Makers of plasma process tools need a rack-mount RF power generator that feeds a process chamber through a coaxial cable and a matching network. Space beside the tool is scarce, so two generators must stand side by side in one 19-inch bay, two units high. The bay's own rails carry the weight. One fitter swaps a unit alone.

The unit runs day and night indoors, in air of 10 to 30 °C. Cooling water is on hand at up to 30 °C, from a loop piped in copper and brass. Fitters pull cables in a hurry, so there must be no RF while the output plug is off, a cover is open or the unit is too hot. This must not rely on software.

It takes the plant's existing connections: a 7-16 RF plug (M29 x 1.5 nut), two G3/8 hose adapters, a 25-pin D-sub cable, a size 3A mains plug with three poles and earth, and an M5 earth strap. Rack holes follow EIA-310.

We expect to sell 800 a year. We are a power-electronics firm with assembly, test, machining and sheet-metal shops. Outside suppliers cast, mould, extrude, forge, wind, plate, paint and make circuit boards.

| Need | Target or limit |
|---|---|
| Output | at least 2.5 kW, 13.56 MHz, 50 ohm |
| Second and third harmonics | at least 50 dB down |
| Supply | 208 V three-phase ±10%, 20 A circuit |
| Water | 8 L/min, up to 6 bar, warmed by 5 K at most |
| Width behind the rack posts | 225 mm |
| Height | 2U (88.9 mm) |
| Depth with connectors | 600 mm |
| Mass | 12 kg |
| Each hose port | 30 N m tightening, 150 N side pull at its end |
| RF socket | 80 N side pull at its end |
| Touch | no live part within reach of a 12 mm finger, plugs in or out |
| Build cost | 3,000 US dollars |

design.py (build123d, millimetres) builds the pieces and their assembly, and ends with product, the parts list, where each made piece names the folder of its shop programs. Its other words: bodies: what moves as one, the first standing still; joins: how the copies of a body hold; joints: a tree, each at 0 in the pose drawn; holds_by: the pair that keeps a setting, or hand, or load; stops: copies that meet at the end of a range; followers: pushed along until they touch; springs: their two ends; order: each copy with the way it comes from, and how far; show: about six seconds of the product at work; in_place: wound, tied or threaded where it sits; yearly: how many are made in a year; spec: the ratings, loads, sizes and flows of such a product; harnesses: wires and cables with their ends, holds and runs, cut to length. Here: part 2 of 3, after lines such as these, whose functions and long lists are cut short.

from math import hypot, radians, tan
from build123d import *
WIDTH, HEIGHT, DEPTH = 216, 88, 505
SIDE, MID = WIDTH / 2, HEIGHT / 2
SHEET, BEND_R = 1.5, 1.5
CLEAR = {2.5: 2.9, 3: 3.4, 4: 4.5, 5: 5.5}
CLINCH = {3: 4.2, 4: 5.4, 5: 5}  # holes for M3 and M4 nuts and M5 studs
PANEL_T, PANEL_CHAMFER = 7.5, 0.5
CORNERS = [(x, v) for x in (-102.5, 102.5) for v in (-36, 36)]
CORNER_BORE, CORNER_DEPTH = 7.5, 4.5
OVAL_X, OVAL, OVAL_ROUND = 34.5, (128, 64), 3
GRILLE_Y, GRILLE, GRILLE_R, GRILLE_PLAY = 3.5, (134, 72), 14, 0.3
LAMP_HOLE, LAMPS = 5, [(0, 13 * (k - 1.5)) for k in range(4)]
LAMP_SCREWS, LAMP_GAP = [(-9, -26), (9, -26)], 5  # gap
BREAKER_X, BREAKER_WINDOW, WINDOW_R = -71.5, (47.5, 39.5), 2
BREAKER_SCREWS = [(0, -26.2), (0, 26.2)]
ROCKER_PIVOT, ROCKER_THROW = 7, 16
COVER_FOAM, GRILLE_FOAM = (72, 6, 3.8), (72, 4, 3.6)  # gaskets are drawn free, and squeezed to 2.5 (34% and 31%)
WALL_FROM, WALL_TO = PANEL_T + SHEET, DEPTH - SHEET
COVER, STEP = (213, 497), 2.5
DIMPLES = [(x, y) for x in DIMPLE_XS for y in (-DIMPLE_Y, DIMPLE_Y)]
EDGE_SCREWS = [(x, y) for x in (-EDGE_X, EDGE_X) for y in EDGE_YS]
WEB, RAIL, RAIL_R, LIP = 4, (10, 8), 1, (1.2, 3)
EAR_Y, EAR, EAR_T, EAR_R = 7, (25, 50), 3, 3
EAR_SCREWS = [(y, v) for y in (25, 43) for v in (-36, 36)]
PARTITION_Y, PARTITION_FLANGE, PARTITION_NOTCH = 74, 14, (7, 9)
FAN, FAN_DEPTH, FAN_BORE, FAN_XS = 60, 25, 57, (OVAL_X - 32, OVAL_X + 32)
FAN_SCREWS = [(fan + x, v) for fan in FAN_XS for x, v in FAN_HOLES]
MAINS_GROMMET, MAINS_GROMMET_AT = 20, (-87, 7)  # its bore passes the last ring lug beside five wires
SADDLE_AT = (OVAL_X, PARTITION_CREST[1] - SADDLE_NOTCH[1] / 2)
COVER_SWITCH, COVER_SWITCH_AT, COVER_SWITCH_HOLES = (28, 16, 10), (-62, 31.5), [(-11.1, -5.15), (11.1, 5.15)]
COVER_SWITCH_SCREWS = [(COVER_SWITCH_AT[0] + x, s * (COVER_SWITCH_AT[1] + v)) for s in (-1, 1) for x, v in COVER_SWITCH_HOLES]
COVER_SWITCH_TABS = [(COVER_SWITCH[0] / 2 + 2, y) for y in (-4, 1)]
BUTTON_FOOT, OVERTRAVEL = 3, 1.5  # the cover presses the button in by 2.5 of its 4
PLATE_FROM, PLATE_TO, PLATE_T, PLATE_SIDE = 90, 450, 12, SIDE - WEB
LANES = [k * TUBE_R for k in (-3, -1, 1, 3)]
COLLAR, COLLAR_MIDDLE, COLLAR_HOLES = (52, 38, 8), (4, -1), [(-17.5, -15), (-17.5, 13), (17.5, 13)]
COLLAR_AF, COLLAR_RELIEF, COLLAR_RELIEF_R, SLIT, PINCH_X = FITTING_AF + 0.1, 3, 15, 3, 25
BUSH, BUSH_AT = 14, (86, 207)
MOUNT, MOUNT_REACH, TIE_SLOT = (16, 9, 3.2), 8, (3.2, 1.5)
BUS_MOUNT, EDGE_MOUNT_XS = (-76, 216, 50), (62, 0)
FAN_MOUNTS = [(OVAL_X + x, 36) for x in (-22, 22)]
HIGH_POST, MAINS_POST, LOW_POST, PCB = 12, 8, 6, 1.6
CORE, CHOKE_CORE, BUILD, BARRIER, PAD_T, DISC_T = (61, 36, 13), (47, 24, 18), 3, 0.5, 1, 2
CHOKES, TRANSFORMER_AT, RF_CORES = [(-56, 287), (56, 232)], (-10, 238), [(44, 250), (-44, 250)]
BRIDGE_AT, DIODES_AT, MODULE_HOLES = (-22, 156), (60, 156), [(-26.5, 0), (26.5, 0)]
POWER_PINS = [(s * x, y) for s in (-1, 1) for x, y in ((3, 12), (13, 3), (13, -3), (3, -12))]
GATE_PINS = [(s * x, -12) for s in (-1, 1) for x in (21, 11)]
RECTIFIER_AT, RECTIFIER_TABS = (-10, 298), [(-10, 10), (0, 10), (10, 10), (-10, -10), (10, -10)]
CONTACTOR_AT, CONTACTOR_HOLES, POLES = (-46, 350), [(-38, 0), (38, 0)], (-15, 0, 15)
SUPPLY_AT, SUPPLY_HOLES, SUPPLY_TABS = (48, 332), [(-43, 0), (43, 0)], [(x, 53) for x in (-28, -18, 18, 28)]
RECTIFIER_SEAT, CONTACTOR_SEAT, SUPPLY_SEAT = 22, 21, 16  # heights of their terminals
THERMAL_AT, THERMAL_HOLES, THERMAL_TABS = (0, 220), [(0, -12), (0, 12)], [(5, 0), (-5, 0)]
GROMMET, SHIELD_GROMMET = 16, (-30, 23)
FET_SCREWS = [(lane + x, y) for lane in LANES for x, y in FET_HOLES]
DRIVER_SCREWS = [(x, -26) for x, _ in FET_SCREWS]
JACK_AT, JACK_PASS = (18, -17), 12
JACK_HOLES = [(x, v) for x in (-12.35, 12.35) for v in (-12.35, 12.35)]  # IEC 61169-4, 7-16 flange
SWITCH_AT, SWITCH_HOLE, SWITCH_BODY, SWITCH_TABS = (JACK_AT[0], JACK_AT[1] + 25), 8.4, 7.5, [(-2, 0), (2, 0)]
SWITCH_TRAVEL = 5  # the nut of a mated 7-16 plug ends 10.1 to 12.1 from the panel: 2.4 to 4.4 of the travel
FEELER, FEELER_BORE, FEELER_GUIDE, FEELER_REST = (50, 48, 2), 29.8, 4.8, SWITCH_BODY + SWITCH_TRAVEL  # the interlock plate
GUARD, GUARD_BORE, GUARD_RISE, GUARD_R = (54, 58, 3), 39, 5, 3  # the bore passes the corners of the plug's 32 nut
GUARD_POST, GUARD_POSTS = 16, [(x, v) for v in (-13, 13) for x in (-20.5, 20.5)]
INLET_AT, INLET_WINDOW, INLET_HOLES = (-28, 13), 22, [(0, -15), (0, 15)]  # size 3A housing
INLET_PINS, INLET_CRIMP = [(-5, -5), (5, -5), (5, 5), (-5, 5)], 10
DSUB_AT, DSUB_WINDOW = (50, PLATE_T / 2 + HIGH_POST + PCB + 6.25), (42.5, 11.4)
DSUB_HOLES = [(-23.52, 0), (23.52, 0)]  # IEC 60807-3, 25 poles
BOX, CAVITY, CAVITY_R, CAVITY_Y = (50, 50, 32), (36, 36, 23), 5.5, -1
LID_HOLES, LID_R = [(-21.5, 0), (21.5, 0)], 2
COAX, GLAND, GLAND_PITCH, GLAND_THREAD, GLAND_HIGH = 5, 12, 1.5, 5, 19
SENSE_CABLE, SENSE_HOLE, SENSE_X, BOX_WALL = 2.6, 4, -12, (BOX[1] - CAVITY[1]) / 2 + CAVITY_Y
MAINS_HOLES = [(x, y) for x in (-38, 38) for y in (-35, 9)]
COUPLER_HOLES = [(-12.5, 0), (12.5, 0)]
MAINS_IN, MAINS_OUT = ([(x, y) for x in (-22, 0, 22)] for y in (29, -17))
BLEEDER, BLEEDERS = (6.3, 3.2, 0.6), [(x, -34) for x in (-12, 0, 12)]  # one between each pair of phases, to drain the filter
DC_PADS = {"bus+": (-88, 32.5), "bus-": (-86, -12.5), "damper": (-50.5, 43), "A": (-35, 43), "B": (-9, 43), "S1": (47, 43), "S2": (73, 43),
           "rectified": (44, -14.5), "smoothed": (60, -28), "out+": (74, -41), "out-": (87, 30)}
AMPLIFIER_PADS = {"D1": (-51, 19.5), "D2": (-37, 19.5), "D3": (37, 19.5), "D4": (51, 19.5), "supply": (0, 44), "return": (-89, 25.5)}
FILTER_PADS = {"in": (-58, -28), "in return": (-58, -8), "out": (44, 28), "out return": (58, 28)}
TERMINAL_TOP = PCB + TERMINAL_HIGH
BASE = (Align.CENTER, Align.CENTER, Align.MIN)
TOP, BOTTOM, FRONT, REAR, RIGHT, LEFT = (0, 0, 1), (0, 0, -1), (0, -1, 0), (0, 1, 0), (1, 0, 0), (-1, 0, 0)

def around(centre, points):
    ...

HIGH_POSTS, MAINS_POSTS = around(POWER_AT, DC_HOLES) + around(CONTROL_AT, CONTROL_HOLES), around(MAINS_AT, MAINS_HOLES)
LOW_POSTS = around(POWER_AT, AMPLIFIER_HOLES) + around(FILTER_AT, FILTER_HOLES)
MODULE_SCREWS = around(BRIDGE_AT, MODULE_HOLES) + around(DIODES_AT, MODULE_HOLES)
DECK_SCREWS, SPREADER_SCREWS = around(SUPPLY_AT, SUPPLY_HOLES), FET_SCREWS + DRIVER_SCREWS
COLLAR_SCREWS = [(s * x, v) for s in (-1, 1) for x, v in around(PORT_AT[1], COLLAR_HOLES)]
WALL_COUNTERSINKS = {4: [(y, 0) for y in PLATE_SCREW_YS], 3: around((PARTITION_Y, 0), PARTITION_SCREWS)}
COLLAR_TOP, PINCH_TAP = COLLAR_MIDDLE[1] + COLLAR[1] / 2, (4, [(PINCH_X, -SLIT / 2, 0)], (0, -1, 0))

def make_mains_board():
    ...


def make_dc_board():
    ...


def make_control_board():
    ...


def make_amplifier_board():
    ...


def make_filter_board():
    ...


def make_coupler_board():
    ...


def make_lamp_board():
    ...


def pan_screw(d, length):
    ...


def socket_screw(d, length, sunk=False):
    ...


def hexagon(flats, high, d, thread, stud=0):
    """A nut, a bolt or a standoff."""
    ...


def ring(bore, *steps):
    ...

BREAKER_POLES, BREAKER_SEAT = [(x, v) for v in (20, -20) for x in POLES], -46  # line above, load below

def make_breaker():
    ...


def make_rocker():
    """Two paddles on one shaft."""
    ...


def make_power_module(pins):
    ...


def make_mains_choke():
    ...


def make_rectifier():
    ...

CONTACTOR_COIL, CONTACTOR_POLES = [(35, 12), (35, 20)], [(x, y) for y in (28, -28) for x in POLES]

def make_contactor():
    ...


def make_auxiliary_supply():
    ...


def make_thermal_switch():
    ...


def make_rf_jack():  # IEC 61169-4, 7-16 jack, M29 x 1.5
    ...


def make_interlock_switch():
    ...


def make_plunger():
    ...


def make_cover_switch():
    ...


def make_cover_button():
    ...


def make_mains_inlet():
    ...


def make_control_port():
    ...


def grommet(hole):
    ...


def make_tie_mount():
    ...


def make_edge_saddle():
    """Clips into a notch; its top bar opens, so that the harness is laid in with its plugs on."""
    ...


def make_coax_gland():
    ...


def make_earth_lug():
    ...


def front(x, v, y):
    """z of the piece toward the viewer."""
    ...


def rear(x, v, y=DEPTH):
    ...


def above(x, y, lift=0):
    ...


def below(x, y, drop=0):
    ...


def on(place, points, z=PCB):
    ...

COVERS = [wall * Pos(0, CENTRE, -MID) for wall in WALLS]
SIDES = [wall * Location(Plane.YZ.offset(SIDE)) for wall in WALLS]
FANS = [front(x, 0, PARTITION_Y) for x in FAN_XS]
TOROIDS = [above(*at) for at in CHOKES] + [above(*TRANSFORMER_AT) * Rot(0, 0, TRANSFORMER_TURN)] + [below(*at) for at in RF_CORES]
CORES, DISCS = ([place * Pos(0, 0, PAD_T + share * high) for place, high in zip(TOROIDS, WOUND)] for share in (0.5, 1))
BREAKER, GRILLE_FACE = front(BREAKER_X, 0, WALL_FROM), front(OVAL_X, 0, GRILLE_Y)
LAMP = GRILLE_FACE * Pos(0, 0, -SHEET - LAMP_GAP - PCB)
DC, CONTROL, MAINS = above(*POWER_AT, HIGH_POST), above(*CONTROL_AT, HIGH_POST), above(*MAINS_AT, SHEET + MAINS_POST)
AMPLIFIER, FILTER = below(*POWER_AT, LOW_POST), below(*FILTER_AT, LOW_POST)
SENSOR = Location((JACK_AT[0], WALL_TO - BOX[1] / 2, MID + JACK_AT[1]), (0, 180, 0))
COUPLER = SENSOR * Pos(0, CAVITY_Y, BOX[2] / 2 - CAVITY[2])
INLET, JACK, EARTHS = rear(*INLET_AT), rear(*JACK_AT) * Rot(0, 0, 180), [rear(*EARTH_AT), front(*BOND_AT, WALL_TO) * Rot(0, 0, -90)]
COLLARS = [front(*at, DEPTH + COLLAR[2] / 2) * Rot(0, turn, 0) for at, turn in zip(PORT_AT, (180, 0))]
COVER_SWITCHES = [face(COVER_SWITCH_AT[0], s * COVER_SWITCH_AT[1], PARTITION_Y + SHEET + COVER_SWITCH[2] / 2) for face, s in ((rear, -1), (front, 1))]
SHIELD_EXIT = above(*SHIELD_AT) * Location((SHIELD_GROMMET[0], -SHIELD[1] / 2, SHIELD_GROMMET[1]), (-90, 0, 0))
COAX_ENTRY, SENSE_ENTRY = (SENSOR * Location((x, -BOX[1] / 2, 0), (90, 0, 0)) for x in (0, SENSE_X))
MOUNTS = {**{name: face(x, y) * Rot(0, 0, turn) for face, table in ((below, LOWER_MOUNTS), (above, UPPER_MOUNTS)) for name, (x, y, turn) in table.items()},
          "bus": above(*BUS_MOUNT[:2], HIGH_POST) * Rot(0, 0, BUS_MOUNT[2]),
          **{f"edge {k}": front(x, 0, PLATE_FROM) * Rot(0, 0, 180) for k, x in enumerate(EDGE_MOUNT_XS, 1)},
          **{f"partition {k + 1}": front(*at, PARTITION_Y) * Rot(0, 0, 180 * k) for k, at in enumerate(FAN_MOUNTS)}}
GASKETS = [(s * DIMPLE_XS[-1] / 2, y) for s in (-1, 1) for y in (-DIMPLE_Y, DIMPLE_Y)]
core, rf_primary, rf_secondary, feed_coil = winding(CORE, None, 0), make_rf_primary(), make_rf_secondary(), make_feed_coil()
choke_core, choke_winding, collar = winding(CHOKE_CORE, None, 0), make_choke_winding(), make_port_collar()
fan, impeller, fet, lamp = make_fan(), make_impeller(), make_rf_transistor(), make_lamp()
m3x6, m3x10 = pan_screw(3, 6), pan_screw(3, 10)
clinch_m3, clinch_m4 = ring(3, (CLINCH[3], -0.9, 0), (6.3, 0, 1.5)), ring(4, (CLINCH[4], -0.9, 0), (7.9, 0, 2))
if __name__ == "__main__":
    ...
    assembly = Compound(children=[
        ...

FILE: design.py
        *[place * rf_secondary for place in CORES[3:]],  # RF secondary
        MAINS * make_mains_board(),  # Mains board-1
        DC * make_dc_board(),  # DC board-1
        CONTROL * make_control_board(),  # Control board-1
        AMPLIFIER * make_amplifier_board(),  # Amplifier board-1
        FILTER * make_filter_board(),  # Filter board-1
        COUPLER * make_coupler_board(),  # Coupler board-1
        LAMP * make_lamp_board(),  # Lamp board-1
        BREAKER * make_breaker(),  # Breaker-1
        BREAKER * Location((0, 0, ROCKER_PIVOT), (ROCKER_THROW / 2, 0, 0)) * make_rocker(),  # Rocker-1
        *[place * lamp for place in on(LAMP, LAMPS, PCB + 4)],  # LED
        *[place * ring(3.2, (LAMP_HOLE + 0.04, -SHEET, 0), (7, 0, 1.5)) for place in on(GRILLE_FACE, LAMPS, 0)],  # Bezel
        *[place * fan for place in FANS],  # Fan
        *[place * impeller for place in FANS],  # Impeller
        *[place * choke_core for place in CORES[:2]],  # Choke core
        CORES[2] * core,  # Power core-1
        *[place * core for place in CORES[3:]],  # RF core
        *[place * ring(6, (56, 0, PAD_T)) for place in TOROIDS[:2]],  # Choke pad
        *[place * ring(6, (70, 0, PAD_T)) for place in TOROIDS[2:]],  # Thermal pad
        *[place * ring(CLEAR[4], (42, 0, DISC_T), (17.4, -8, 0)) for place in DISCS[:2]],  # Choke disc
        *[place * ring(CLEAR[4], (54, 0, DISC_T), (22.6, -8, 0)) for place in DISCS[2:]],  # Clamp disc
        above(*BRIDGE_AT) * make_power_module(POWER_PINS + GATE_PINS),  # Bridge module-1
        above(*DIODES_AT) * make_power_module(POWER_PINS),  # Diode module-1
        MAINS * Pos(0, 0, PCB) * make_mains_choke(),  # Mains choke-1
        *[place * Box(*BLEEDER, align=BASE) for place in on(MAINS, BLEEDERS)],  # Discharge resistor
        above(*RECTIFIER_AT) * make_rectifier(),  # Rectifier-1
        above(*CONTACTOR_AT) * make_contactor(),  # Contactor-1
        above(*SUPPLY_AT) * make_auxiliary_supply(),  # Auxiliary supply-1
        *[AMPLIFIER * Pos(x, 0) * fet for x in LANES],  # RF transistor
        below(*THERMAL_AT) * make_thermal_switch(),  # Thermal switch-1
        rear(*JACK_AT) * make_rf_jack(),  # RF jack-1
        rear(*SWITCH_AT) * make_interlock_switch(),  # Interlock switch-1
        rear(*SWITCH_AT) * make_plunger(),  # Plunger-1
        *[place * ring(3, (CLINCH[3], 0, GUARD_POST)) for place in on(JACK, GUARD_POSTS, -SHEET)],  # Guard post
        *[place * m3x10 for place in on(JACK, GUARD_POSTS, GUARD_POST - SHEET + GUARD[2])],  # Guard screw
        *[place * make_cover_switch() for place in COVER_SWITCHES],  # Cover switch
        *[place * make_cover_button() for place in COVER_SWITCHES],  # Cover button
        *[rear(*at, PARTITION_Y + SHEET + COVER_SWITCH[2]) * pan_screw(3, 14) for at in COVER_SWITCH_SCREWS],  # Cover switch screw
        *[front(*at, PARTITION_Y) * clinch_m3 for at in COVER_SWITCH_SCREWS],  # Cover switch nut
        INLET * make_mains_inlet(),  # Mains inlet-1
        rear(*DSUB_AT, WALL_TO) * make_control_port(),  # Control port-1
        *[place * Pos(0, 0, -SHEET) * Cylinder(5 / 2, 16, align=BASE) for place in EARTHS],  # Earth stud
        *[place * ring(5.3, (10, 0, 1)) for place in (*EARTHS, EARTHS[1] * Pos(0, 0, 2))],  # Lock washer
        EARTHS[1] * Pos(0, 0, 1) * make_earth_lug(),  # Earth lug-1
        *[place * Pos(0, 0, stack) * hexagon(8, 4.7, 5, 4.7) for place, stack in zip(EARTHS, (1, 3))],  # Earth nut
        front(*SWITCH_AT, WALL_TO) * hexagon(13, 4, 8, 4),  # Switch nut-1
        *[rear(*at, DEPTH + COLLAR[2]) * socket_screw(4, 12) for at in COLLAR_SCREWS],  # Collar screw
        *[front(*at, WALL_TO) * clinch_m4 for at in COLLAR_SCREWS],  # Collar nut
        *[place * Location((PINCH_X, COLLAR_TOP, 0), (-90, 0, 0)) * socket_screw(4, 25) for place in COLLARS],  # Pinch screw
        SHIELD_EXIT * grommet(GROMMET),  # Grommet-1
        rear(*MAINS_GROMMET_AT, PARTITION_Y) * grommet(MAINS_GROMMET),  # Mains grommet-1
        rear(*SADDLE_AT, PARTITION_Y) * make_edge_saddle(),  # Edge saddle-1
        COAX_ENTRY * make_coax_gland(),  # Coax gland-1
        SENSE_ENTRY * ring(SENSE_CABLE, (4.8, -BOX_WALL - 1, -BOX_WALL), (SENSE_HOLE, -BOX_WALL, 0), (6, 0, 1.5)),  # Sense grommet-1
        above(*BUSH_AT) * ring(11.5, (17, -PLATE_T - 1.5, -PLATE_T), (BUSH, -PLATE_T, 0), (17, 0, 1.5)),  # Cable bush-1
        *[p * Box(*COVER_FOAM, align=BASE) for place in COVERS for p in on(place, GASKETS, SHEET + STEP - COVER_FOAM[2])],  # Gasket
        *[front(OVAL_X, s * (GRILLE[1] - GRILLE_FOAM[1]) / 2, PANEL_T) * Box(*GRILLE_FOAM, align=BASE) for s in (-1, 1)],  # Grille gasket
        *[place * make_tie_mount() for place in MOUNTS.values()],  # Tie mount
        *[place * Pos(0, 0, MOUNT[2]) * socket_screw(3, 8, sunk=True) for place in MOUNTS.values()],  # Mount screw
        *[rear(*at, PARTITION_Y + SHEET) * clinch_m3 for at in FAN_MOUNTS],  # Mount nut
        *[p * m3x6 for place in COVERS for p in on(place * Rot(180, 0, 0), DIMPLES + EDGE_SCREWS, -STEP)],  # Cover screw
        *[p * clinch_m3 for place in COVERS for p in on(place, DIMPLES, STEP + 2 * SHEET)],  # Cover nut
        *[front(*at, CORNER_DEPTH) * socket_screw(4, 12) for at in CORNERS],  # Front screw
        *[rear(*at) * pan_screw(4, 10) for at in CORNERS],  # Rear screw
        *[p * socket_screw(4, 12, sunk=True) for place in SIDES for p in on(place, WALL_COUNTERSINKS[4], 0)],  # Wall screw
        *[p * socket_screw(3, 8, sunk=True) for place in SIDES for p in on(place, WALL_COUNTERSINKS[3], 0)],  # Partition screw
        *[p * Rot(180, 0, 0) * clinch_m3 for place in SIDES for p in on(place, WALL_COUNTERSINKS[3], -WEB - SHEET)],  # Partition nut
        *[place * socket_screw(3, 10, sunk=True) for place in on(SIDES[0], around((EAR_Y, 0), EAR_SCREWS), EAR_T)],  # Ear screw
        *[front(*at, PARTITION_Y - FAN_DEPTH) * socket_screw(4, 30) for at in FAN_SCREWS],  # Fan screw
        *[rear(*at, PARTITION_Y + SHEET) * clinch_m4 for at in FAN_SCREWS],  # Fan nut
        *[place * m3x6 for place in on(BREAKER, BREAKER_SCREWS, SHEET)],  # Breaker screw
        *[place * pan_screw(2.5, 12) for place in on(GRILLE_FACE, LAMP_SCREWS, 0)],  # Grille screw
        *[place * ring(2.7, (5, 0, LAMP_GAP)) for place in on(LAMP, LAMP_SCREWS)],  # Spacer
        *[place * hexagon(5, 2, 2.5, 2) for place in on(LAMP, LAMP_SCREWS, -2)],  # Grille nut
        *[above(*at) * hexagon(5.5, HIGH_POST, 3, 7, 5) for at in (*HIGH_POSTS, BUS_MOUNT[:2])],  # Long standoff
        *[above(*at, SHEET) * hexagon(5.5, MAINS_POST, 3, 5.5, 8) for at in MAINS_POSTS],  # Mains standoff
        *[below(*at) * hexagon(5.5, LOW_POST, 3, 4, 5) for at in LOW_POSTS],  # Short standoff
        *[above(*at, HIGH_POST + PCB) * m3x6 for at in HIGH_POSTS],  # Upper screw
        *[place * m3x6 for place in on(MAINS, MAINS_HOLES)],  # Upper screw
        *[below(*at, LOW_POST + PCB) * pan_screw(3, 5) for at in LOW_POSTS],  # Lower screw
        *[above(*at, SHEET) * m3x10 for at in DECK_SCREWS],  # Deck screw
        *[below(*at, SHEET) * m3x10 for at in around(THERMAL_AT, THERMAL_HOLES)],  # Deck screw
        *[above(*at, 3) * socket_screw(4, 12) for at in MODULE_SCREWS + around(CONTACTOR_AT, CONTACTOR_HOLES)],  # Module screw
        above(*RECTIFIER_AT, 10) * socket_screw(4, 20),  # Rectifier screw-1
        *[place * Pos(0, 0, DISC_T) * pan_screw(4, 35) for place in DISCS],  # Core screw
        *[place * socket_screw(3, 14) for place in on(AMPLIFIER, FET_SCREWS)],  # Flange screw
        *[place * socket_screw(3, 14) for place in on(AMPLIFIER, DRIVER_SCREWS)],  # Driver screw
        *[place * socket_screw(3, 10) for place in on(rear(*JACK_AT), JACK_HOLES, 4)],  # Output screw
        *[place * m3x6 for place in on(COUPLER, COUPLER_HOLES)],  # Coupler screw
        *[place * m3x6 for place in on(SENSOR, LID_HOLES, BOX[2] / 2 + SHEET)],  # Lid screw
        *[place * m3x10 for place in on(INLET, INLET_HOLES, 3)],  # Inlet screw
        *[front(*at, WALL_TO) * hexagon(5.5, 4, 3, 4) for at in around(INLET_AT, INLET_HOLES)],  # Inlet nut
        *[rear(*at) * hexagon(5, 4.8, 3, 4, 6) for at in around(DSUB_AT, DSUB_HOLES)],  # Jack screw
    ])


# Wiring
# Mains runs along the left wall and signals along the right. Hook-up wire is silvered copper in PTFE.

def ends(place, points, z=PCB):
    return [p.position for p in on(place, points, z)]


def aim(place, turn, rise=0):
    return (place * Rot(0, 0, turn) * Rot(0, -rise, 0)).x_axis.direction


def end(copy, by, at, out, **more):
    return {"on": copy, "by": by, "at": at, "out": out, **more}


def twin(copy, by, first, second, out, **more):
    """Two terminals side by side, as pins 1 and 2."""
    return end(copy, by, (first + second) / 2, out, row=(second - first).normalized(), pitch=(second - first).length, **more)


def lugs(copy, seats, ways, **more):
    """Insulated ring lugs on M4 terminals; a way is the lug's turn about its screw and, if it is bent up, its rise."""
    return {name: end(copy, "ring M4", seat.position, aim(seat, *way), row=seat.z_axis.direction, **more) for seat, (name, way) in zip(seats, ways.items())}


def tail(copy, k, build, angle, turn, rise=0, z=0):
    """Where a winding's own lead leaves its ring."""
    place = CORES[k] * Rot(0, 0, angle) * Pos((CHOKE_CORE if k < 2 else CORE)[0] / 2 + build, 0, z)
    return end(copy, "lead", place.position, aim(place, turn, rise))


def socket(board, ref, **more):
    return {"board": f"{board} board-1", "ref": ref, **more}


def ties(across, *names, **more):
    """Heat-stabilised ties round a bundle of this size."""
    return {name: {"tie": f"Tie mount-{[*MOUNTS].index(name) + 1}", "at": (MOUNTS[name] * Pos(MOUNT_REACH, 0, MOUNT[2] + across / 2)).position,
                   "along": aim(MOUNTS[name], 0), **more} for name in names}


# The steps after which wires are laid and connected
SENSOR_BUILT, PANEL_BUILT, BOARDS_ON, PARTITION_ON, REAR_ON, FRONT_ON = (
    "Coupler screw-2", "Switch nut-1", "Upper screw-14", "Partition screw-2", "Rear screw-4", "Front screw-4")
CONTACTOR_SEATS, SUPPLY_SEATS = on(above(*CONTACTOR_AT), CONTACTOR_POLES, CONTACTOR_SEAT), ends(above(*SUPPLY_AT), SUPPLY_TABS, SUPPLY_SEAT)
DC_SEATS, FILTER_SEATS = on(DC, DC_PADS.values(), TERMINAL_TOP), on(FILTER, FILTER_PADS.values(), TERMINAL_TOP)
SECOND_LUG, LABELLED = Pos(0, 0, 0.8), "marker sleeve with the header's number"
ENDS = {
    **{f"inlet {pole}": end("Mains inlet-1", "ferrule", at, FRONT) for pole, at in zip(("L3", "L2", "L1", "PE"), ends(INLET, INLET_PINS, -INLET_CRIMP))},
    "earth stud": end("Earth stud-2", "ring M5", *ends(EARTHS[1], [(0, 16.5)], 2.5), aim(EARTHS[1], 90), drawn="Earth lug-1"),
    **lugs("Mains board-1", on(MAINS, MAINS_IN, TERMINAL_TOP), {"mains J1": (80,), "mains J2": (80,), "mains J3": (100,)}, after=REAR_ON),
    **lugs("Mains board-1", on(MAINS, MAINS_OUT, TERMINAL_TOP), {f"mains J{n}": (255, 30) for n in (4, 5, 6)}),
    **lugs("Breaker-1", [seat * Rot(180, 0, 0) for seat in on(BREAKER, BREAKER_POLES, BREAKER_SEAT)],
           {"line 1": (40,), "line 2": (55,), "line 3": (70,), "load 1": (285,), "load 2": (260,), "load 3": (240,)}, after=FRONT_ON),
    **lugs("Contactor-1", CONTACTOR_SEATS, {"contactor L1": (160,), "contactor L2": (148,), "contactor L3": (148,),
                                            "contactor T1": (320, 30), "contactor T2": (320,), "contactor T3": (5,)}),
    **lugs("Contactor-1", [seat * SECOND_LUG for seat in CONTACTOR_SEATS[1:3]], {"tap L2": (45, 30), "tap L3": (10, 15)}),
    "coil": twin("Contactor-1", "spade 6.3", *ends(above(*CONTACTOR_AT), CONTACTOR_COIL, CONTACTOR_SEAT - 0.5), RIGHT),
    **{f"rectifier {tab}": end("Rectifier-1", "flag 6.3", at, out)
       for tab, at, out in zip("123+-", ends(above(*RECTIFIER_AT), RECTIFIER_TABS, RECTIFIER_SEAT), [REAR] * 3 + [FRONT] * 2)},
    **{f"supply {pole}": end("Auxiliary supply-1", "ferrule", at, TOP) for pole, at in zip("NL", SUPPLY_SEATS)},
    "supply out": twin("Auxiliary supply-1", "ferrule", *SUPPLY_SEATS[2:], TOP),
    **lugs("DC board-1", DC_SEATS, {f"DC J{n}": way for n, way in enumerate(
        [(75, 30), (155,), (135,), (90,), (150,), (140,), (150,), (70,), (90,), (115,), (90,)], 1)}),
    **lugs("DC board-1", [DC_SEATS[2] * SECOND_LUG], {"DC J3 top": (90,)}),
    **lugs("Amplifier board-1", on(AMPLIFIER, AMPLIFIER_PADS.values(), TERMINAL_TOP),
           {f"amplifier J{n}": way for n, way in enumerate([(55, 30), (115,)] * 2 + [(90,)] * 2, 1)}),
    **lugs("Filter board-1", FILTER_SEATS[:2], {"filter J1": (255,), "filter J2": (230,)}),
    **lugs("Filter board-1", FILTER_SEATS[2:], {"filter J3": (95,), "filter J4": (125,)}, after=REAR_ON),
    "bus choke start": tail("Choke winding-1", 0, BUILD, 275, 0), "bus choke finish": tail("Choke winding-1", 0, BUILD, 265, -20),
    "output choke start": tail("Choke winding-2", 1, BUILD, 265, 0, 60, 3), "output choke finish": tail("Choke winding-2", 1, BUILD, 275, 0, 60, 3),
    "primary start": tail("Power primary-1", 2, BUILD, 267, 30), "primary finish": tail("Power primary-1", 2, BUILD, 273, 35),
    **{f"secondary {name}": tail("Power secondary-1", 2, 2 * BUILD + BARRIER, angle, turn, z=3) for name, angle, turn in (("start", 0, 5), ("finish", 15, -20))},
    **{f"RF{k} primary {name}": tail(f"RF primary-{k}", k + 2, BUILD, angle, 0) for k in (1, 2) for name, angle in (("start", 266), ("finish", 274))},
    "RF1 secondary start": tail("RF secondary-1", 3, 2 * BUILD, 125, -25), "RF1 secondary finish": tail("RF secondary-1", 3, 2 * BUILD, 45, -20),
    "RF2 secondary start": tail("RF secondary-2", 4, 2 * BUILD, 135, 20), "RF2 secondary finish": tail("RF secondary-2", 4, 2 * BUILD, 115, 30),
    "RF splice": {"by": "splice", "at": (0, 280, 24.5), "along": LEFT},
    "coax tails": {"by": "strip", "at": (-33, 393, 25), "along": (0.9, 0.4, 0)},
    "coax end": {"by": "strip", "at": (COAX_ENTRY * Pos(0, 0, -GLAND_THREAD)).position, "along": REAR},
    "sense end": {"by": "strip", "at": (SENSE_ENTRY * Pos(0, 0, -BOX_WALL - 1)).position, "along": REAR},
    "sense tails": {"by": "strip", "at": (99, 464, 60), "along": TOP},
    **{f"coupler J{n}": socket("Coupler", f"J{n}") for n in range(1, 6)},
    "jack pin": end("RF jack-1", "solder", *ends(JACK, [(0, 0)], -13.5), TOP),
    **{f"control J{n}": socket("Control", f"J{n}") for n in range(1, 6)},
    **{f"control J{n}": socket("Control", f"J{n}", keyed=LABELLED) for n in (6, 7, 9)},
    **{f"control J{n}": socket("Control", f"J{n}", keyed=LABELLED, after=REAR_ON) for n in (8, 10, 11)},
    "DC J12": socket("DC", "J12"), "amplifier J9": socket("Amplifier", "J9"), "lamp J1": socket("Lamp", "J1", after=FRONT_ON),
    **{f"cover switch {k}": twin(f"Cover switch-{k}", "spade 4.8", *ends(place, around((2, 0), COVER_SWITCH_TABS), 0), RIGHT, after=PARTITION_ON)
       for k, place in enumerate(COVER_SWITCHES, 1)},
    "thermal switch": twin("Thermal switch-1", "spade 4.8", *ends(below(*THERMAL_AT), THERMAL_TABS, 14), BOTTOM),
    "plug switch": twin("Interlock switch-1", "spade 2.8", *ends(rear(*SWITCH_AT), SWITCH_TABS, -19), FRONT),
}
for k, (place, out) in enumerate(zip(FANS, (LEFT, RIGHT)), 1):  # each fan unplugs on top of its frame
    pair = {"by": "JST SM 3", "at": (place * Pos(5 * out[0], FAN / 2 + 5, 9)).position, "row": REAR, "after": PARTITION_ON}
    ENDS |= {f"fan {k}": end(f"Fan-{k}", "lead", *ends(place, [(0, FAN / 2)], 3), Vector(out) + TOP, row=RIGHT, pitch=1.5),
             f"fan {k} plug": {**pair, "out": out, "mates": f"Signals.fan {k} socket"},
             f"fan {k} socket": {**pair, "out": -Vector(out), "mates": f"Fan {k}.fan {k} plug"}}

HOLDS = {
    **ties(9.2, "left 1", "left 2", "left 3", "left 4"), **ties(7.8, "control 2", "right 1", "right 2", "right 3", "right 4", "edge 1"),
    **ties(5.8, "control 1", "edge 2", "bus"), **ties(3, "rail", "thermal 1", "thermal 2", "thermal 3", "thermal 4"),
    **ties(2.4, "partition 1", "partition 2", after=PARTITION_ON), **ties(SENSE_CABLE, "sense", after=REAR_ON),
    "saddle": {"by": "Edge saddle-1", "at": rear(*SADDLE_AT, PARTITION_Y + SHEET / 2).position, "along": FRONT, "after": PARTITION_ON},
    "gland": {"by": "Coax gland-1", "at": (COAX_ENTRY * Pos(0, 0, GLAND_HIGH - 3)).position, "along": REAR},
    "breaker fork": {"at": rear(*MAINS_GROMMET_AT, PARTITION_Y + SHEET / 2).position, "along": (-0.5, 1, 0.25)},
    "filter fork": {"at": (SHIELD_EXIT * Pos(0, 0, SHEET / 2)).position, "along": (0.6, 1, 0.15)},
    "contactor fork": {"at": (-90, 377, 68), "along": (0.7, 1, 0.5)},
    "bus fork": {"at": (-35, 266, 79), "along": (1, 0.8, 0)},
}


def run(*via, cover=None):
    """Ends and holds in turn, with the free length to the next, and the points by which the fitter leads it."""
    return {"via": via, **({"cover": cover} if cover else {})}


def harness(name, after, runs, wires, cables=()):
    stops = [stop for way in runs for stop in way["via"] if isinstance(stop, str)]
    return {"name": name, "after": after, "ends": {stop: ENDS[stop] for stop in stops if stop in ENDS},
            "holds": {stop: HOLDS[stop] for stop in stops if stop in HOLDS}, "runs": runs, "wires": wires, "cables": cables}


def wire(net, a, b, kind, amps):
    return [net, f"{a}.1", f"{b}.1", kind, amps]


def leads(name, after, size, amps, *rows, cover=None):
    """Single wires, each as its net, its colour and its run."""
    return harness(name, after, [run(*via, cover=cover) for _, _, *via in rows],
                   [wire(net, via[0], via[-1], f"{size} {colour}", amps) for net, colour, *via in rows])


def pin_to_pin(a, b, size, amps, nets, colours):
    return [[net, f"{a}.{pin}", f"{b}.{pin}", f"{size} {colour}", amps] for pin, (net, colour) in enumerate(zip(nets.split(), colours.split()), 1)]


POWER, FEED, SUPPLY, SIGNAL = "AWG12 PTFE 600 V", "AWG14 PTFE 600 V", "AWG22 PTFE", "AWG24 PTFE"
PHASES = {1: "brown", 2: "black", 3: "grey"}
# Current and rail sense and both gate drives, all on the isolated side of the DC board
GATE_PAIRS = [("CS", "GND>CSR", "violet"), ("RAIL", "GND", "yellow"), ("PA", "NA", "orange"), ("PB", "NB", "brown")]
HARNESSES = [
    # Phase wires are sized for the 20 A breaker. The earth lead stays with the rear panel when that comes off.
    leads("Inlet", PANEL_BUILT, POWER, 14,
          ("IN1", "brown", "inlet L1", 63, (-32, 479, 56), (-48, 482, 60), (-63, 482, 65), "mains J1"),
          ("IN2", "black", "inlet L2", 47, (-23, 481, 70), (-32, 481, 76), "mains J2"),
          ("IN3", "grey", "inlet L3", 17, "mains J3"),
          ("PE", "green-yellow", "inlet PE", 65, (-31, 480, 43), (-20, 481, 31), (-10, 493, 28), "earth stud")),

    harness("Mains", PARTITION_ON, [
        run("mains J4", 21, "filter fork"), run("mains J5", 37, (-62, 401, 76), "filter fork"), run("mains J6", 61, (-40, 399, 78), (-65, 398, 79), "filter fork"),
        run("contactor L1", 23, "contactor fork"), run("contactor L2", 40, (-70, 385, 67), "contactor fork"),
        run("contactor L3", 56, (-52, 386, 66), (-68, 385, 63), "contactor fork"), run("filter fork", 18, "contactor fork"),
        run("contactor fork", 30, "left 4", 80, "left 3", 80, "left 2", 80, "left 1", 41, "breaker fork", cover="braid"),
        run("line 1", 46, (-71, 58, 47), (-78, 60, 39), (-86, 66, 44), "breaker fork"), run("line 2", 46, "breaker fork"), run("line 3", 55, "breaker fork"),
        run("load 1", 28, "breaker fork"), run("load 2", 31, "breaker fork"), run("load 3", 39, "breaker fork")],
        [row for n, colour in PHASES.items() for row in (wire(f"OUT{n}", f"mains J{n + 3}", f"line {n}", f"{POWER} {colour}", 14),
                                                         wire(f"LOAD{n}", f"load {n}", f"contactor L{n}", f"{POWER} {colour}", 14))]),
    leads("Auxiliary mains", PARTITION_ON, FEED, 0.6,  # sleeved, as they pass near the control board's leads
          ("LOAD2", "black", "tap L2", 78, (-28, 386, 82), (20, 385, 82), "supply L"),
          ("LOAD3", "grey", "tap L3", 49, (10, 385, 78), "supply N"), cover="white sleeve"),
    leads("Rectifier feed", BOARDS_ON, POWER, 14,
          ("T1", "brown", "contactor T1", 50, (-40, 312, 80), (-24, 319, 81), "rectifier 1"),
          ("T2", "black", "contactor T2", 56, (-28, 314, 67), (-17, 320, 67), "rectifier 2"),
          ("T3", "grey", "contactor T3", 28, (-7, 323, 73), "rectifier 3")),
    harness("Bus", BOARDS_ON, [  # the sleeve is a second insulation where the pair crosses the secondary
        run("rectifier +", 27, "bus fork"), run("rectifier -", 44, (-10, 277, 77), "bus fork"), run("bus fork", 60, "bus", cover="white sleeve"),
        run("bus", 34, (-73, 212, 69), "DC J3"), run("bus", 96, (-96, 190, 69), (-100, 160, 69), "DC J2")],
        [wire("RAW", "rectifier +", "DC J3", f"{POWER} red", 18), wire("BUS-", "rectifier -", "DC J2", f"{POWER} blue", 18)]),
    # Chokes and transformers are joined by their own ends, in PTFE sleeves; these lugs are crimped and soldered.
    leads("Bus choke", BOARDS_ON, "3.1 mm2 PTFE", 18,
          ("RAW", "white", "bus choke start", 62, "DC J3 top"), ("FEED", "white", "bus choke finish", 83, (-78, 232, 70), (-83, 208, 78), "DC J1")),
    leads("Power primary", BOARDS_ON, "3.5 mm2 PTFE", 20, ("A", "white", "primary start", 17.5, "DC J4"), ("B", "white", "primary finish", 27, "DC J5")),
    leads("Power secondary", BOARDS_ON, "3.3 mm2 PTFE", 16,
          ("S1", "orange", "secondary start", 28, "DC J6"), ("S2", "orange", "secondary finish", 50, (42, 203, 68), "DC J7")),
    leads("Output choke", BOARDS_ON, "3.1 mm2 PTFE", 13.4,
          ("RECT", "white", "output choke start", 69, (54, 190, 76), "DC J8"), ("OUT", "white", "output choke finish", 81, (59, 190, 76), "DC J9")),
    leads("Rail", BOARDS_ON, POWER, 13.4,
          ("OUT>HV", "red", "DC J10", 148, (69, 135, 70), (80, 190, 71), (83, 205, 54), (83, 205, 37), (75, 204, 29), "rail", 68, (10, 209, 28), "amplifier J5"),
          ("GND", "black", "DC J11", 77, (88, 208, 47), "amplifier J6")),
    # Both pairs of drains have like leads, so that they share the power.
    *[leads(f"RF primary {k}", BOARDS_ON, "3.1 mm2 PTFE", 3.2,
            (f"D{2 * k - 1}", "white", f"RF{k} primary start", 48, (x + 1, 188, 17), f"amplifier J{2 * k - 1}"),
            (f"D{2 * k}", "white", f"RF{k} primary finish", 44, f"amplifier J{2 * k}")) for k, (x, _) in enumerate(RF_CORES, 1)],
    leads("RF secondaries", BOARDS_ON, "3.1 mm2 PTFE", 7.7,  # the four wires in hand are soldered together at the ring, and one goes on
          ("DRIVE", "orange", "RF1 secondary start", 24, "filter J1"),
          ("SERIES", "orange", "RF1 secondary finish", 19, "RF splice"), ("SERIES", "orange", "RF2 secondary start", 19, "RF splice"),
          ("GND", "orange", "RF2 secondary finish", 127, (0, 290, 20), (52, 293, 17), (70, 310, 21), "filter J2")),
    # RG400. At the filter its braid is twisted to a sleeved tail; at the sensor the gland earths it all round.
    harness("RF output", SENSOR_BUILT, [
        run("filter J3", 17, "coax tails"), run("filter J4", 24, "coax tails"), run("coax tails", 75, "gland", 21, "coax end"), run("coax end", 7.8, "coupler J1")],
        [["OUT", "filter J3.1", "coax tails.1", "AWG20 PTFE white", 7.7], ["GND", "filter J4.1", "coax tails.2", "AWG14 PTFE black", 7.7],
         ["OUT>RF1", "coax end.1", "coupler J1.1", "AWG20 PTFE white", 7.7]],
        [{"kind": "RG400 PTFE coax", "d": COAX, "from": "coax tails", "to": "coax end", "cores": [["OUT", "1", "1", "white", 7.7], ["GND", "2", "2", "black", 7.7]]}]),
    leads("Jack link", "Output screw-4", "AWG14 PTFE", 7.7, ("RF2", "white", "coupler J2", 3.4, "jack pin")),
    harness("Sense", SENSOR_BUILT, [  # the screen is earthed at the sensor only
        run("coupler J3", 45, (10, 465, 21), (19, 465, 16), (29, 465, 22), "sense end"), run("coupler J4", 35, (29, 480, 25), "sense end"),
        run("coupler J5", 7, "sense end"),
        run("sense end", 62, (30, 452, 27), (46, 437, 30), "sense", 62, (96, 452, 33), "sense tails"),
        run("sense tails", 30, (93, 464, 77), "control J11", cover="twisted")],
        [["FWD", "coupler J3.1", "sense end.1", "AWG26 PTFE yellow"], ["REF", "coupler J4.1", "sense end.2", "AWG26 PTFE white"],
         ["GND", "coupler J5.1", "sense end.3", "AWG26 PTFE black"], *pin_to_pin("sense tails", "control J11", "AWG26 PTFE", 0.01, "FWD REF", "yellow white")],
        [{"kind": "2x0.14 PTFE screened cable", "d": SENSE_CABLE, "from": "sense end", "to": "sense tails",
          "cores": [["FWD", "1", "1", "yellow", 0.01], ["REF", "2", "2", "white", 0.01], ["GND", "3", "3", "screen", 0]]}]),
    harness("12 V", BOARDS_ON, [run("supply out", 44, (70, 395, 84), (72, 409, 84), "control J1")],
            pin_to_pin("supply out", "control J1", "AWG20 PTFE", 2.5, "+12V GND", "red black")),
    harness("Signals", BOARDS_ON, [
        run("coil", 75, (4, 374, 64), (4, 386, 55), (16, 394, 54), "control 1", cover="sleeve"),
        run("control J2", 50, (24, 400, 79), (33, 394, 66), "control 1"), run("control J3", 55, (27, 406, 82), (36, 395, 68), "control 1"),
        run("control J6", 55, (47, 399, 78), (55, 394, 65), "control 2"), run("control J7", 45, (57, 399, 78), (61, 394, 65), "control 2"),
        run("control J5", 55, (63, 405, 81), (64, 393, 68), "control 2"), run("control J9", 40, (68, 399, 78), (69, 395, 65), "control 2"),
        run("control J4", 47, (83, 401, 84), (89, 396, 68), "control 2", cover="twisted"), run("control 1", 32, "control 2"),
        run("control 2", 54, "right 4", 80, "right 3", 80, "right 2", 80, "right 1", 67, (88, 86, 55), "edge 1", 62, "edge 2", cover="grey braid"),
        run("right 1", 93, (98, 87, 54), (95, 84, 34), (83, 95, 14), "amplifier J9", cover="sleeve"),
        run("edge 2", 86, (-41, 85, 47), (-54, 88, 64), (-62, 97, 80), "DC J12"),
        run("edge 2", 45, (-22, 85, 30), "cover switch 1", cover="twisted"), run("edge 2", 45, (-21, 83, 60), "cover switch 2", cover="twisted"),
        run("edge 1", 55, (OVAL_X, 86, 64), "saddle", cover="grey braid"),
        run("saddle", 95, (OVAL_X, 42, 79), (OVAL_X, 30, 55), "lamp J1", cover="grey braid"),
        *[run("saddle", 17, f"partition {k}", 13, f"fan {k} socket") for k in (1, 2)]],
        [*pin_to_pin("control J2", "lamp J1", SIGNAL, 0.04, "+5V L1 L2 L3 L4", "red white grey violet yellow"),
         *pin_to_pin("control J4", "coil", SUPPLY, 0.25, "SAFE COIL", "red white"),
         *pin_to_pin("control J5", "amplifier J9", SUPPLY, 1.7, "TEMP +12V GND ENABLE", "yellow red black white"),
         *[row for k in (1, 2) for row in pin_to_pin(f"control J{k + 5}", f"fan {k} socket", SIGNAL, 0.2, f"+12V GND TACH{k}", "red black yellow")],
         ["LOOP2", "control J9.1", "cover switch 1.2", f"{SUPPLY} violet", 0.25], ["COVERS", "cover switch 1.1", "cover switch 2.1", f"{SUPPLY} violet", 0.25],
         ["LOOP3", "cover switch 2.2", "control J9.2", f"{SUPPLY} violet", 0.25]],
        [{"kind": "2x0.22 PTFE twisted pair", "d": 2, "from": "control J3", "to": "DC J12",
          "cores": [[net, str(pin), str(pin), colour, 0.2] for pin, net, colour in ((2 * k + 1, go, mark), (2 * k + 2, back, "white"))]}
         for k, (go, back, mark) in enumerate(GATE_PAIRS)]),
    *[harness(f"Fan {k}", "Fan screw-8", [run(f"fan {k}", 48, (x + s * 14, 71, 76), (x + s * 27, 67, 77), (x + s * 25, 63, 81), f"fan {k} plug")],
              pin_to_pin(f"fan {k}", f"fan {k} plug", "AWG24", 0.2, f"+12V GND TACH{k}", "red black yellow")) for k, x, s in zip((1, 2), FAN_XS, (-1, 1))],
    harness("Plug interlock", PANEL_BUILT, [run("plug switch", 56, (10, 469, 52), (2, 478, 62), (6, 481, 78), "control J8", cover="sleeve")],
            pin_to_pin("plug switch", "control J8", SUPPLY, 0.25, "LOOP1 LOOP2", "violet violet")),
    harness("Thermal interlock", BOARDS_ON, [
        run("thermal switch", 60, (-8, 214, 7), (-18, 206, 22), "thermal 1", 112, (-80, 213, 33), "thermal 2", 80, "thermal 3", 107, "thermal 4",
            103, (-22, 454, 39), (-12, 461, 47), (0, 464, 47), (3, 466, 58), (5, 470, 77), "control J10", cover="sleeve")],
        pin_to_pin("thermal switch", "control J10", SUPPLY, 0.25, "LOOP3 SAFE", "violet violet")),
]


def copies(name, count, first=1, step=1):
    return [f"{name}-{first + k * step}" for k in range(count)]


def put(way, *names, travel=60):
    return {"put": [copy for name in names for copy in ([name] if isinstance(name, str) else copies(*name))], "from": way, "travel": travel}


def group(name, first, *steps):
    return {"group": name, "steps": [{"put": [first]}, *steps]}


def made(material, finish, *names):
    return {name: {"folder": name.lower().replace(" ", "_"), "material": material, "finish": finish} for name in names}


def standard(size, *names, finish="stainless steel"):
    return {name: {"bought": size, "finish": finish} for name in names}


def thread(d, z0, z1, at=((0, 0),), male=False, pitch=0.5):
    return [{"male": male, "d": d, "pitch": pitch, "from": [*p, z0], "to": [*p, z1]} for p in at]


def unit(name, finish, material, grams, threads=None):
    return {"bought": name, "finish": finish, "material": material, "grams": grams, **({"threads": threads} if threads else {})}


BLACK, MOULDED = "black plastic", "PBT-GF30 V0"
BREAKER_TYPE = "circuit breaker, rocker switch, 3 poles 240 V 20 A"
FAN_TYPE, SWITCH_TYPE = "fan 60 x 25, 12 V 2.4 W, with speed signal", "plunger switch M8, spring return, closes after 1 mm, 24 V 1 A"
DOOR_TYPE = "door interlock switch, plunger, spring return, closes after 1.5 mm, 24 V 1 A"
WINDINGS = [*zip(copies("Choke core", 2), copies("Choke winding", 2)), ("Power core-1", "Power primary-1", "Power barrier-1", "Power secondary-1"),
            *zip(copies("RF core", 2), copies("RF primary", 2), copies("RF secondary", 2))]

product = {
    "name": "Half-rack RF power generator",
    "yearly": 800,
    "pieces": {
        **made("aluminium 6061-T6", "#807f76 paint", "Front panel"),
        **made("aluminium 5052-H32", "#7c7b7b paint", "Grille"),
        **made("aluminium 5052-H32", "#303030 paint", "Cover"),
        **made("aluminium 6063-T6", "#303030 paint", "Side wall", "Rack ear"),
        **made("aluminium 5052-H32", "aluminium", "Front frame", "Rear panel", "Fan partition", "Shield", "Sensor lid", "Interlock plate", "Interlock guard"),
        **made("aluminium 6061-T6", "aluminium", "Cold plate", "Sensor box", "Port collar"),
        **made("stainless steel 304", "stainless steel", "Interlock spring"),
        **made("copper", "copper", "Water tube"),
        **made("copper", "nickel", "Heat spreader"),
        **made("copper", "silver", "Filter coil", "Feed coil"),
        **made("brass C360", "brass", "Water fitting"),
        **made("copper winding", "copper", "Choke winding", "Power primary", "Power secondary", "RF primary", "RF secondary"),
        **made("insulation winding", "#c88a1e plastic", "Power barrier"),
        **made("FR4", "green plastic", *[f"{name} board" for name in ("Mains", "DC", "Control", "Amplifier", "Filter", "Coupler", "Lamp")]),
        # each bought unit is named by its chief material only
        "Breaker": unit(BREAKER_TYPE, BLACK, MOULDED, 270, thread(3, 0, -6, BREAKER_SCREWS)),
        "Rocker": unit(BREAKER_TYPE, BLACK, MOULDED, 10),
        "Fan": unit(FAN_TYPE, BLACK, MOULDED, 45),
        "Impeller": unit(FAN_TYPE, BLACK, MOULDED, 20),
        "Interlock switch": unit(SWITCH_TYPE, "nickel", "brass C360", 10, thread(8, 0, -16, male=True, pitch=0.75)),
        "Plunger": unit(SWITCH_TYPE, BLACK, "acetal (POM)", 1),
        "Cover switch": unit(DOOR_TYPE, BLACK, MOULDED, 7),
        "Cover button": unit(DOOR_TYPE, "white plastic", "acetal (POM)", 0.2),
        "Bezel": unit("knurled press-in bezel 3 x 7", "brass", "brass C360", 0.5),
        "Choke core": unit("ring core 47 x 24 x 18, sendust powder, permeability 60", "black paint", "powder core iron", 130),
        "Power core": unit("ring core 61 x 36 x 13, MnZn ferrite, permeability 2000", "dark grey paint", "ferrite MnZn", 118),
        "RF core": unit("ring core 61 x 36 x 13, NiZn ferrite, permeability 125", "dark grey paint", "ferrite NiZn", 115),
        "Thermal pad": unit("glass-reinforced thermal pad 70 x 1", "grey rubber", "silicone", 8),
        "Clamp disc": unit("ring core mounting disc 54 with spigot", BLACK, "PPS-GF40", 13),
        "Choke pad": unit("glass-reinforced thermal pad 56 x 1", "grey rubber", "silicone", 5),
        "Choke disc": unit("ring core mounting disc 42 with spigot", BLACK, "PPS-GF40", 7),
        "Bridge module": unit("MOSFET full-bridge module 650 V 50 A, isolated base", BLACK, MOULDED, 40),
        "Diode module": unit("SiC diode bridge module 1200 V 40 A, isolated base", BLACK, MOULDED, 40),
        "Mains choke": unit("common-mode choke, three phases, 1 mH 20 A, nanocrystalline ring, potted", BLACK, "cast epoxy", 70),
        "Discharge resistor": unit("surface-mount film resistor 2512, 220 kohm 1 W 500 V, epoxy-coated", BLACK, "cast epoxy", 0.04),
        "Rectifier": unit("three-phase bridge rectifier 800 V 35 A, isolated base", BLACK, "cast epoxy", 20),
        "Contactor": unit("flat contactor, 3 poles 240 V 25 A, coil 12 V 3 W", "grey plastic", MOULDED, 160),
        "Auxiliary supply": unit("enclosed power supply 85-264 V to 12 V 50 W, with fuse and push-in terminals", "aluminium", "aluminium 5052-H32", 230),
        "RF transistor": unit("flanged RF MOSFET 1200 V 25 A peak, input 2 nF, output 120 pF, source on the flange", "white plastic", "copper", 9),
        "Thermal switch": unit("bimetal thermostat, opens at 60 C", BLACK, "bakelite", 5),
        "RF jack": unit("7-16 flange jack, 50 ohm, PTFE insulator", "silver", "brass C360", 90, thread(29, 21, 9, male=True, pitch=1.5)),
        "Mains inlet": unit("mains inlet, size 3A bulkhead connector, 3 poles and earth, 400 V 40 A", "grey plastic", MOULDED, 45),
        "Control port": unit("D-sub socket, 25 poles, right-angle", "zinc steel", "steel DC01", 15, thread(3, 0, -6, DSUB_HOLES)),
        "Earth lug": unit("crimp ring terminal M5, AWG12 to 10", "tin", "copper", 2),
        "Grommet": unit("rubber grommet 16 x 12", "black rubber", "rubber EPDM", 1),
        "Cable bush": unit("rubber grommet 14 for a 12 mm wall", "black rubber", "rubber EPDM", 1),
        "Mains grommet": unit("rubber grommet 20 x 16", "black rubber", "rubber EPDM", 1.5),
        "Sense grommet": unit("rubber grommet 4 for a 6 mm wall", "black rubber", "rubber EPDM", 0.1),
        "Coax gland": unit("EMC cable gland, thread 12 x 1.5, for cable of 3 to 6.5", "nickel", "brass C360", 12,
                           thread(GLAND, 0, -GLAND_THREAD, male=True, pitch=GLAND_PITCH)),
        "Edge saddle": unit("locking edge saddle, cable clip for 1.5 mm sheet", "white plastic", "PA6 V0", 0.5),
        "Tie mount": unit("low cable tie mount 16 x 9, countersunk", "white plastic", "PA6 V0", 0.4),
        "Gasket": unit("EMI gasket, conductive fabric over foam, 6 x 3.8 x 72", "grey rubber", "foam", 0.3),
        "Grille gasket": unit("EMI gasket, conductive fabric over foam, 4 x 3.6 x 72", "grey rubber", "foam", 0.2),
        **{name: unit(f"hexagon standoff M3 x {high}, male and female", "nickel", "brass C360", high / 4,
                      thread(3, high, high - deep) + thread(3, 0, -stud, male=True))
           for name, high, deep, stud in (("Long standoff", HIGH_POST, 7, 5), ("Mains standoff", MAINS_POST, 5.5, 8),
                                          ("Short standoff", LOW_POST, 4, 5), ("Jack screw", 4.8, 4, 6))},
        **standard("LED 3", "LED", finish="#55601c plastic"),
        "Spacer": unit("nylon spacer 5 x 2.7 x 5", "white plastic", "PA6", 0.1),
        **standard("ISO7045 M2.5x12", "Grille screw"),
        **standard("ISO7045 M3x5", "Lower screw"),
        **standard("ISO7045 M3x6", "Cover screw", "Breaker screw", "Upper screw", "Coupler screw", "Lid screw"),
        **standard("ISO7045 M3x10", "Deck screw", "Guard screw", "Inlet screw"),
        **standard("ISO7045 M3x14", "Cover switch screw"),
        **standard("ISO7045 M4x10", "Rear screw"),
        **standard("ISO4762 M4x30", "Fan screw"),  # with the covers off, an L key backs them out by 5, and the fan lifts out with them
        **standard("ISO7045 M4x35", "Core screw"),
        **standard("ISO4762 M3x10", "Output screw"),
        **standard("ISO4762 M3x14", "Flange screw", "Driver screw"),
        **standard("ISO4762 M4x12", "Front screw", finish="blackened steel"),
        **standard("ISO4762 M4x12", "Collar screw", "Module screw"),
        **standard("ISO4762 M4x20", "Rectifier screw"),
        **standard("ISO4762 M4x25", "Pinch screw"),
        **standard("ISO10642 M3x8", "Partition screw", "Mount screw"),
        **standard("ISO10642 M3x10", "Ear screw"),
        **standard("ISO10642 M4x12", "Wall screw"),
        **standard("STUD M5x16", "Earth stud"),
        **standard("STANDOFF M3x16", "Guard post"),
        "Lock washer": unit("toothed lock washer DIN 6798 A 5.3", "stainless steel", "stainless steel 304", 0.3),
        **standard("ISO4032 M5", "Earth nut"),
        **standard("ISO4032 M2.5", "Grille nut"),
        **standard("ISO4035 M8x0.75", "Switch nut"),
        **standard("ISO10511 M3", "Inlet nut"),
        **standard("CLINCH M3", "Cover nut", "Partition nut", "Cover switch nut", "Mount nut"),
        **standard("CLINCH M4", "Fan nut", "Collar nut"),
    },
    "bodies": {"frame": ["Cold plate-1"], "rocker": ["Rocker-1"], "plunger": ["Plunger-1"], "interlock plate": ["Interlock plate-1"],
               **{f"{name.lower()} {k}": [f"{name}-{k}"] for name in ("Impeller", "Cover button") for k in (1, 2)}},
    "joins": [
        ["Water tube-1", "Cold plate-1", "glue"],  # bedded in thermal epoxy
        *[[copy, "Water tube-1", "solder"] for copy in copies("Water fitting", 2)],  # silver-brazed by torch
        *[[*pair, "clamp"] for pair in zip(copies("Port collar", 2), copies("Water fitting", 2))],
        ["Edge saddle-1", "Fan partition-1", "clamp"],
        *[[over, under, "glue"] for layers in WINDINGS for under, over in zip(layers, layers[1:])],  # wound on, and varnished or banded
        # clinch nuts, posts and studs are pressed until the sheet flows into their groove
        *[[copy, ("Front frame-1", "Rear panel-1")[k % 2], how] for name, count, how in (("Cover nut", 12, "press"), ("Gasket", 8, "glue"))
          for k, copy in enumerate(copies(name, count))],
        *[[copy, f"{host}-1", how] for name, count, host, how in (
            ("Partition nut", 4, "Fan partition", "press"), ("Fan nut", 8, "Fan partition", "press"), ("Cover switch nut", 4, "Fan partition", "press"),
            ("Collar nut", 6, "Rear panel", "press"), ("Guard post", 4, "Rear panel", "press"), ("Earth stud", 2, "Rear panel", "press"),
            ("Bezel", 4, "Grille", "press"), ("Grille gasket", 2, "Front frame", "glue"), ("LED", 4, "Lamp board", "solder"),
            ("RF transistor", 4, "Amplifier board", "solder"), ("Filter coil", 2, "Filter board", "solder"), ("Bridge module", 1, "DC board", "solder"),
            ("Diode module", 1, "DC board", "solder"), ("Control port", 1, "Control board", "solder"), ("Feed coil", 4, "Amplifier board", "solder"),
            ("Mains choke", 1, "Mains board", "solder"), ("Discharge resistor", 3, "Mains board", "solder"),
            ("Mount nut", 2, "Fan partition", "press")) for copy in copies(name, count)],
    ],
    "joints": [
        {"name": "breaker", "type": "hinge", "on": "frame", "moves": "rocker", "at": [BREAKER_X, WALL_FROM - ROCKER_PIVOT, MID],
         "axis": LEFT, "range": [0, ROCKER_THROW], "holds_by": ["Rocker-1", "Breaker-1"]},
        *[{"name": name, "type": "slide", "on": "frame", "moves": body, "at": rear(*at).position, "axis": FRONT, "range": [0, SWITCH_TRAVEL]}
          for name, body, at in (("plug", "interlock plate", JACK_AT), ("interlock", "plunger", SWITCH_AT))],
        *[{"name": f"cover switch {k}", "type": "slide", "on": "frame", "moves": f"cover button {k}", "at": place.position, "axis": inward,
           "range": [0, OVERTRAVEL]} for k, place, inward in zip((1, 2), COVER_SWITCHES, (TOP, BOTTOM))],
        *[{"name": f"fan {k}", "type": "hinge", "on": "frame", "moves": f"impeller {k}", "at": place.position, "axis": REAR}
          for k, place in enumerate(FANS, 1)],
    ],
    "stops": [*[{"joint": "breaker", "at": at, "between": ["Rocker-1", "Breaker-1"]} for at in (0, ROCKER_THROW)],
              {"joint": "interlock", "at": SWITCH_TRAVEL, "between": ["Plunger-1", "Interlock switch-1"]},
              *[{"joint": "plug", "at": at, "between": ["Interlock plate-1", stop]} for at, stop in ((0, "Interlock guard-1"), (SWITCH_TRAVEL, "Interlock switch-1"))],
              *[{"joint": f"cover switch {k}", "at": at, "between": [f"Cover button-{k}", f"{stop}-{k}"]}
                for k in (1, 2) for at, stop in ((0, "Cover"), (OVERTRAVEL, "Cover switch"))]],
    "followers": [{"joint": "interlock", "between": ["Plunger-1", "Interlock plate-1"], "toward": -1}],
    "springs": [{"copy": copy, "from": ["frame", ends(JACK, [at], 0)[0]], "to": ["interlock plate", ends(JACK, [at], FEELER_REST)[0]]}
                for copy, at in zip(copies("Interlock spring", 2), GUARD_POSTS)],
    "harnesses": HARNESSES,  # the terminals' screws and spring washers are left off
    "order": [
        # screws inside take thread locker, hot faces thermal grease
        # water circuit
        {"put": ["Cold plate-1"]},
        group("loop", "Water tube-1", put(REAR, ("Water fitting", 2))), put(BOTTOM, "@loop"),
        put(FRONT, ("Tie mount", 2, 18)), put(FRONT, ("Mount screw", 2, 18)),
        # RF side
        put(BOTTOM, ("Tie mount", 6)), put(BOTTOM, ("Mount screw", 6)),
        *[group(f"ring {k}", layers[0], *[{"put": [layer], "in_place": "wound"} for layer in layers[1:]]) for k, layers in enumerate(WINDINGS, 1)],
        put(BOTTOM, "Heat spreader-1", ("Short standoff", 8), "Thermal switch-1", ("Thermal pad", 2, 2)),
        group("amplifier", "Amplifier board-1", put(BOTTOM, ("Feed coil", 4))), put(BOTTOM, "@amplifier"),
        put(BOTTOM, ("RF transistor", 4)), put(BOTTOM, ("Flange screw", 8), ("Driver screw", 8), ("Deck screw", 2, 3)),
        put(BOTTOM, "@ring 4"), put(BOTTOM, "@ring 5"), put(BOTTOM, ("Clamp disc", 2, 2)), put(BOTTOM, ("Core screw", 2, 4)),  # 0.3 N m
        group("filter", "Filter board-1", put(BOTTOM, ("Filter coil", 2))), put(BOTTOM, "@filter"), put(BOTTOM, ("Lower screw", 8)),
        # DC side
        put(TOP, "Long standoff-11"), put(TOP, ("Tie mount", 11, 7)), put(TOP, ("Mount screw", 11, 7)),
        put(TOP, "Shield-1"), put(FRONT, "Grommet-1"), put(TOP, ("Mains standoff", 4), ("Long standoff", 10), "Cable bush-1"),
        put(TOP, "Rectifier-1", "Contactor-1", "Auxiliary supply-1", "Bridge module-1", "Diode module-1", ("Choke pad", 2), "Thermal pad-1"),
        *[put(TOP, f"@ring {k}") for k in (1, 2, 3)], put(TOP, ("Choke disc", 2), "Clamp disc-1"),
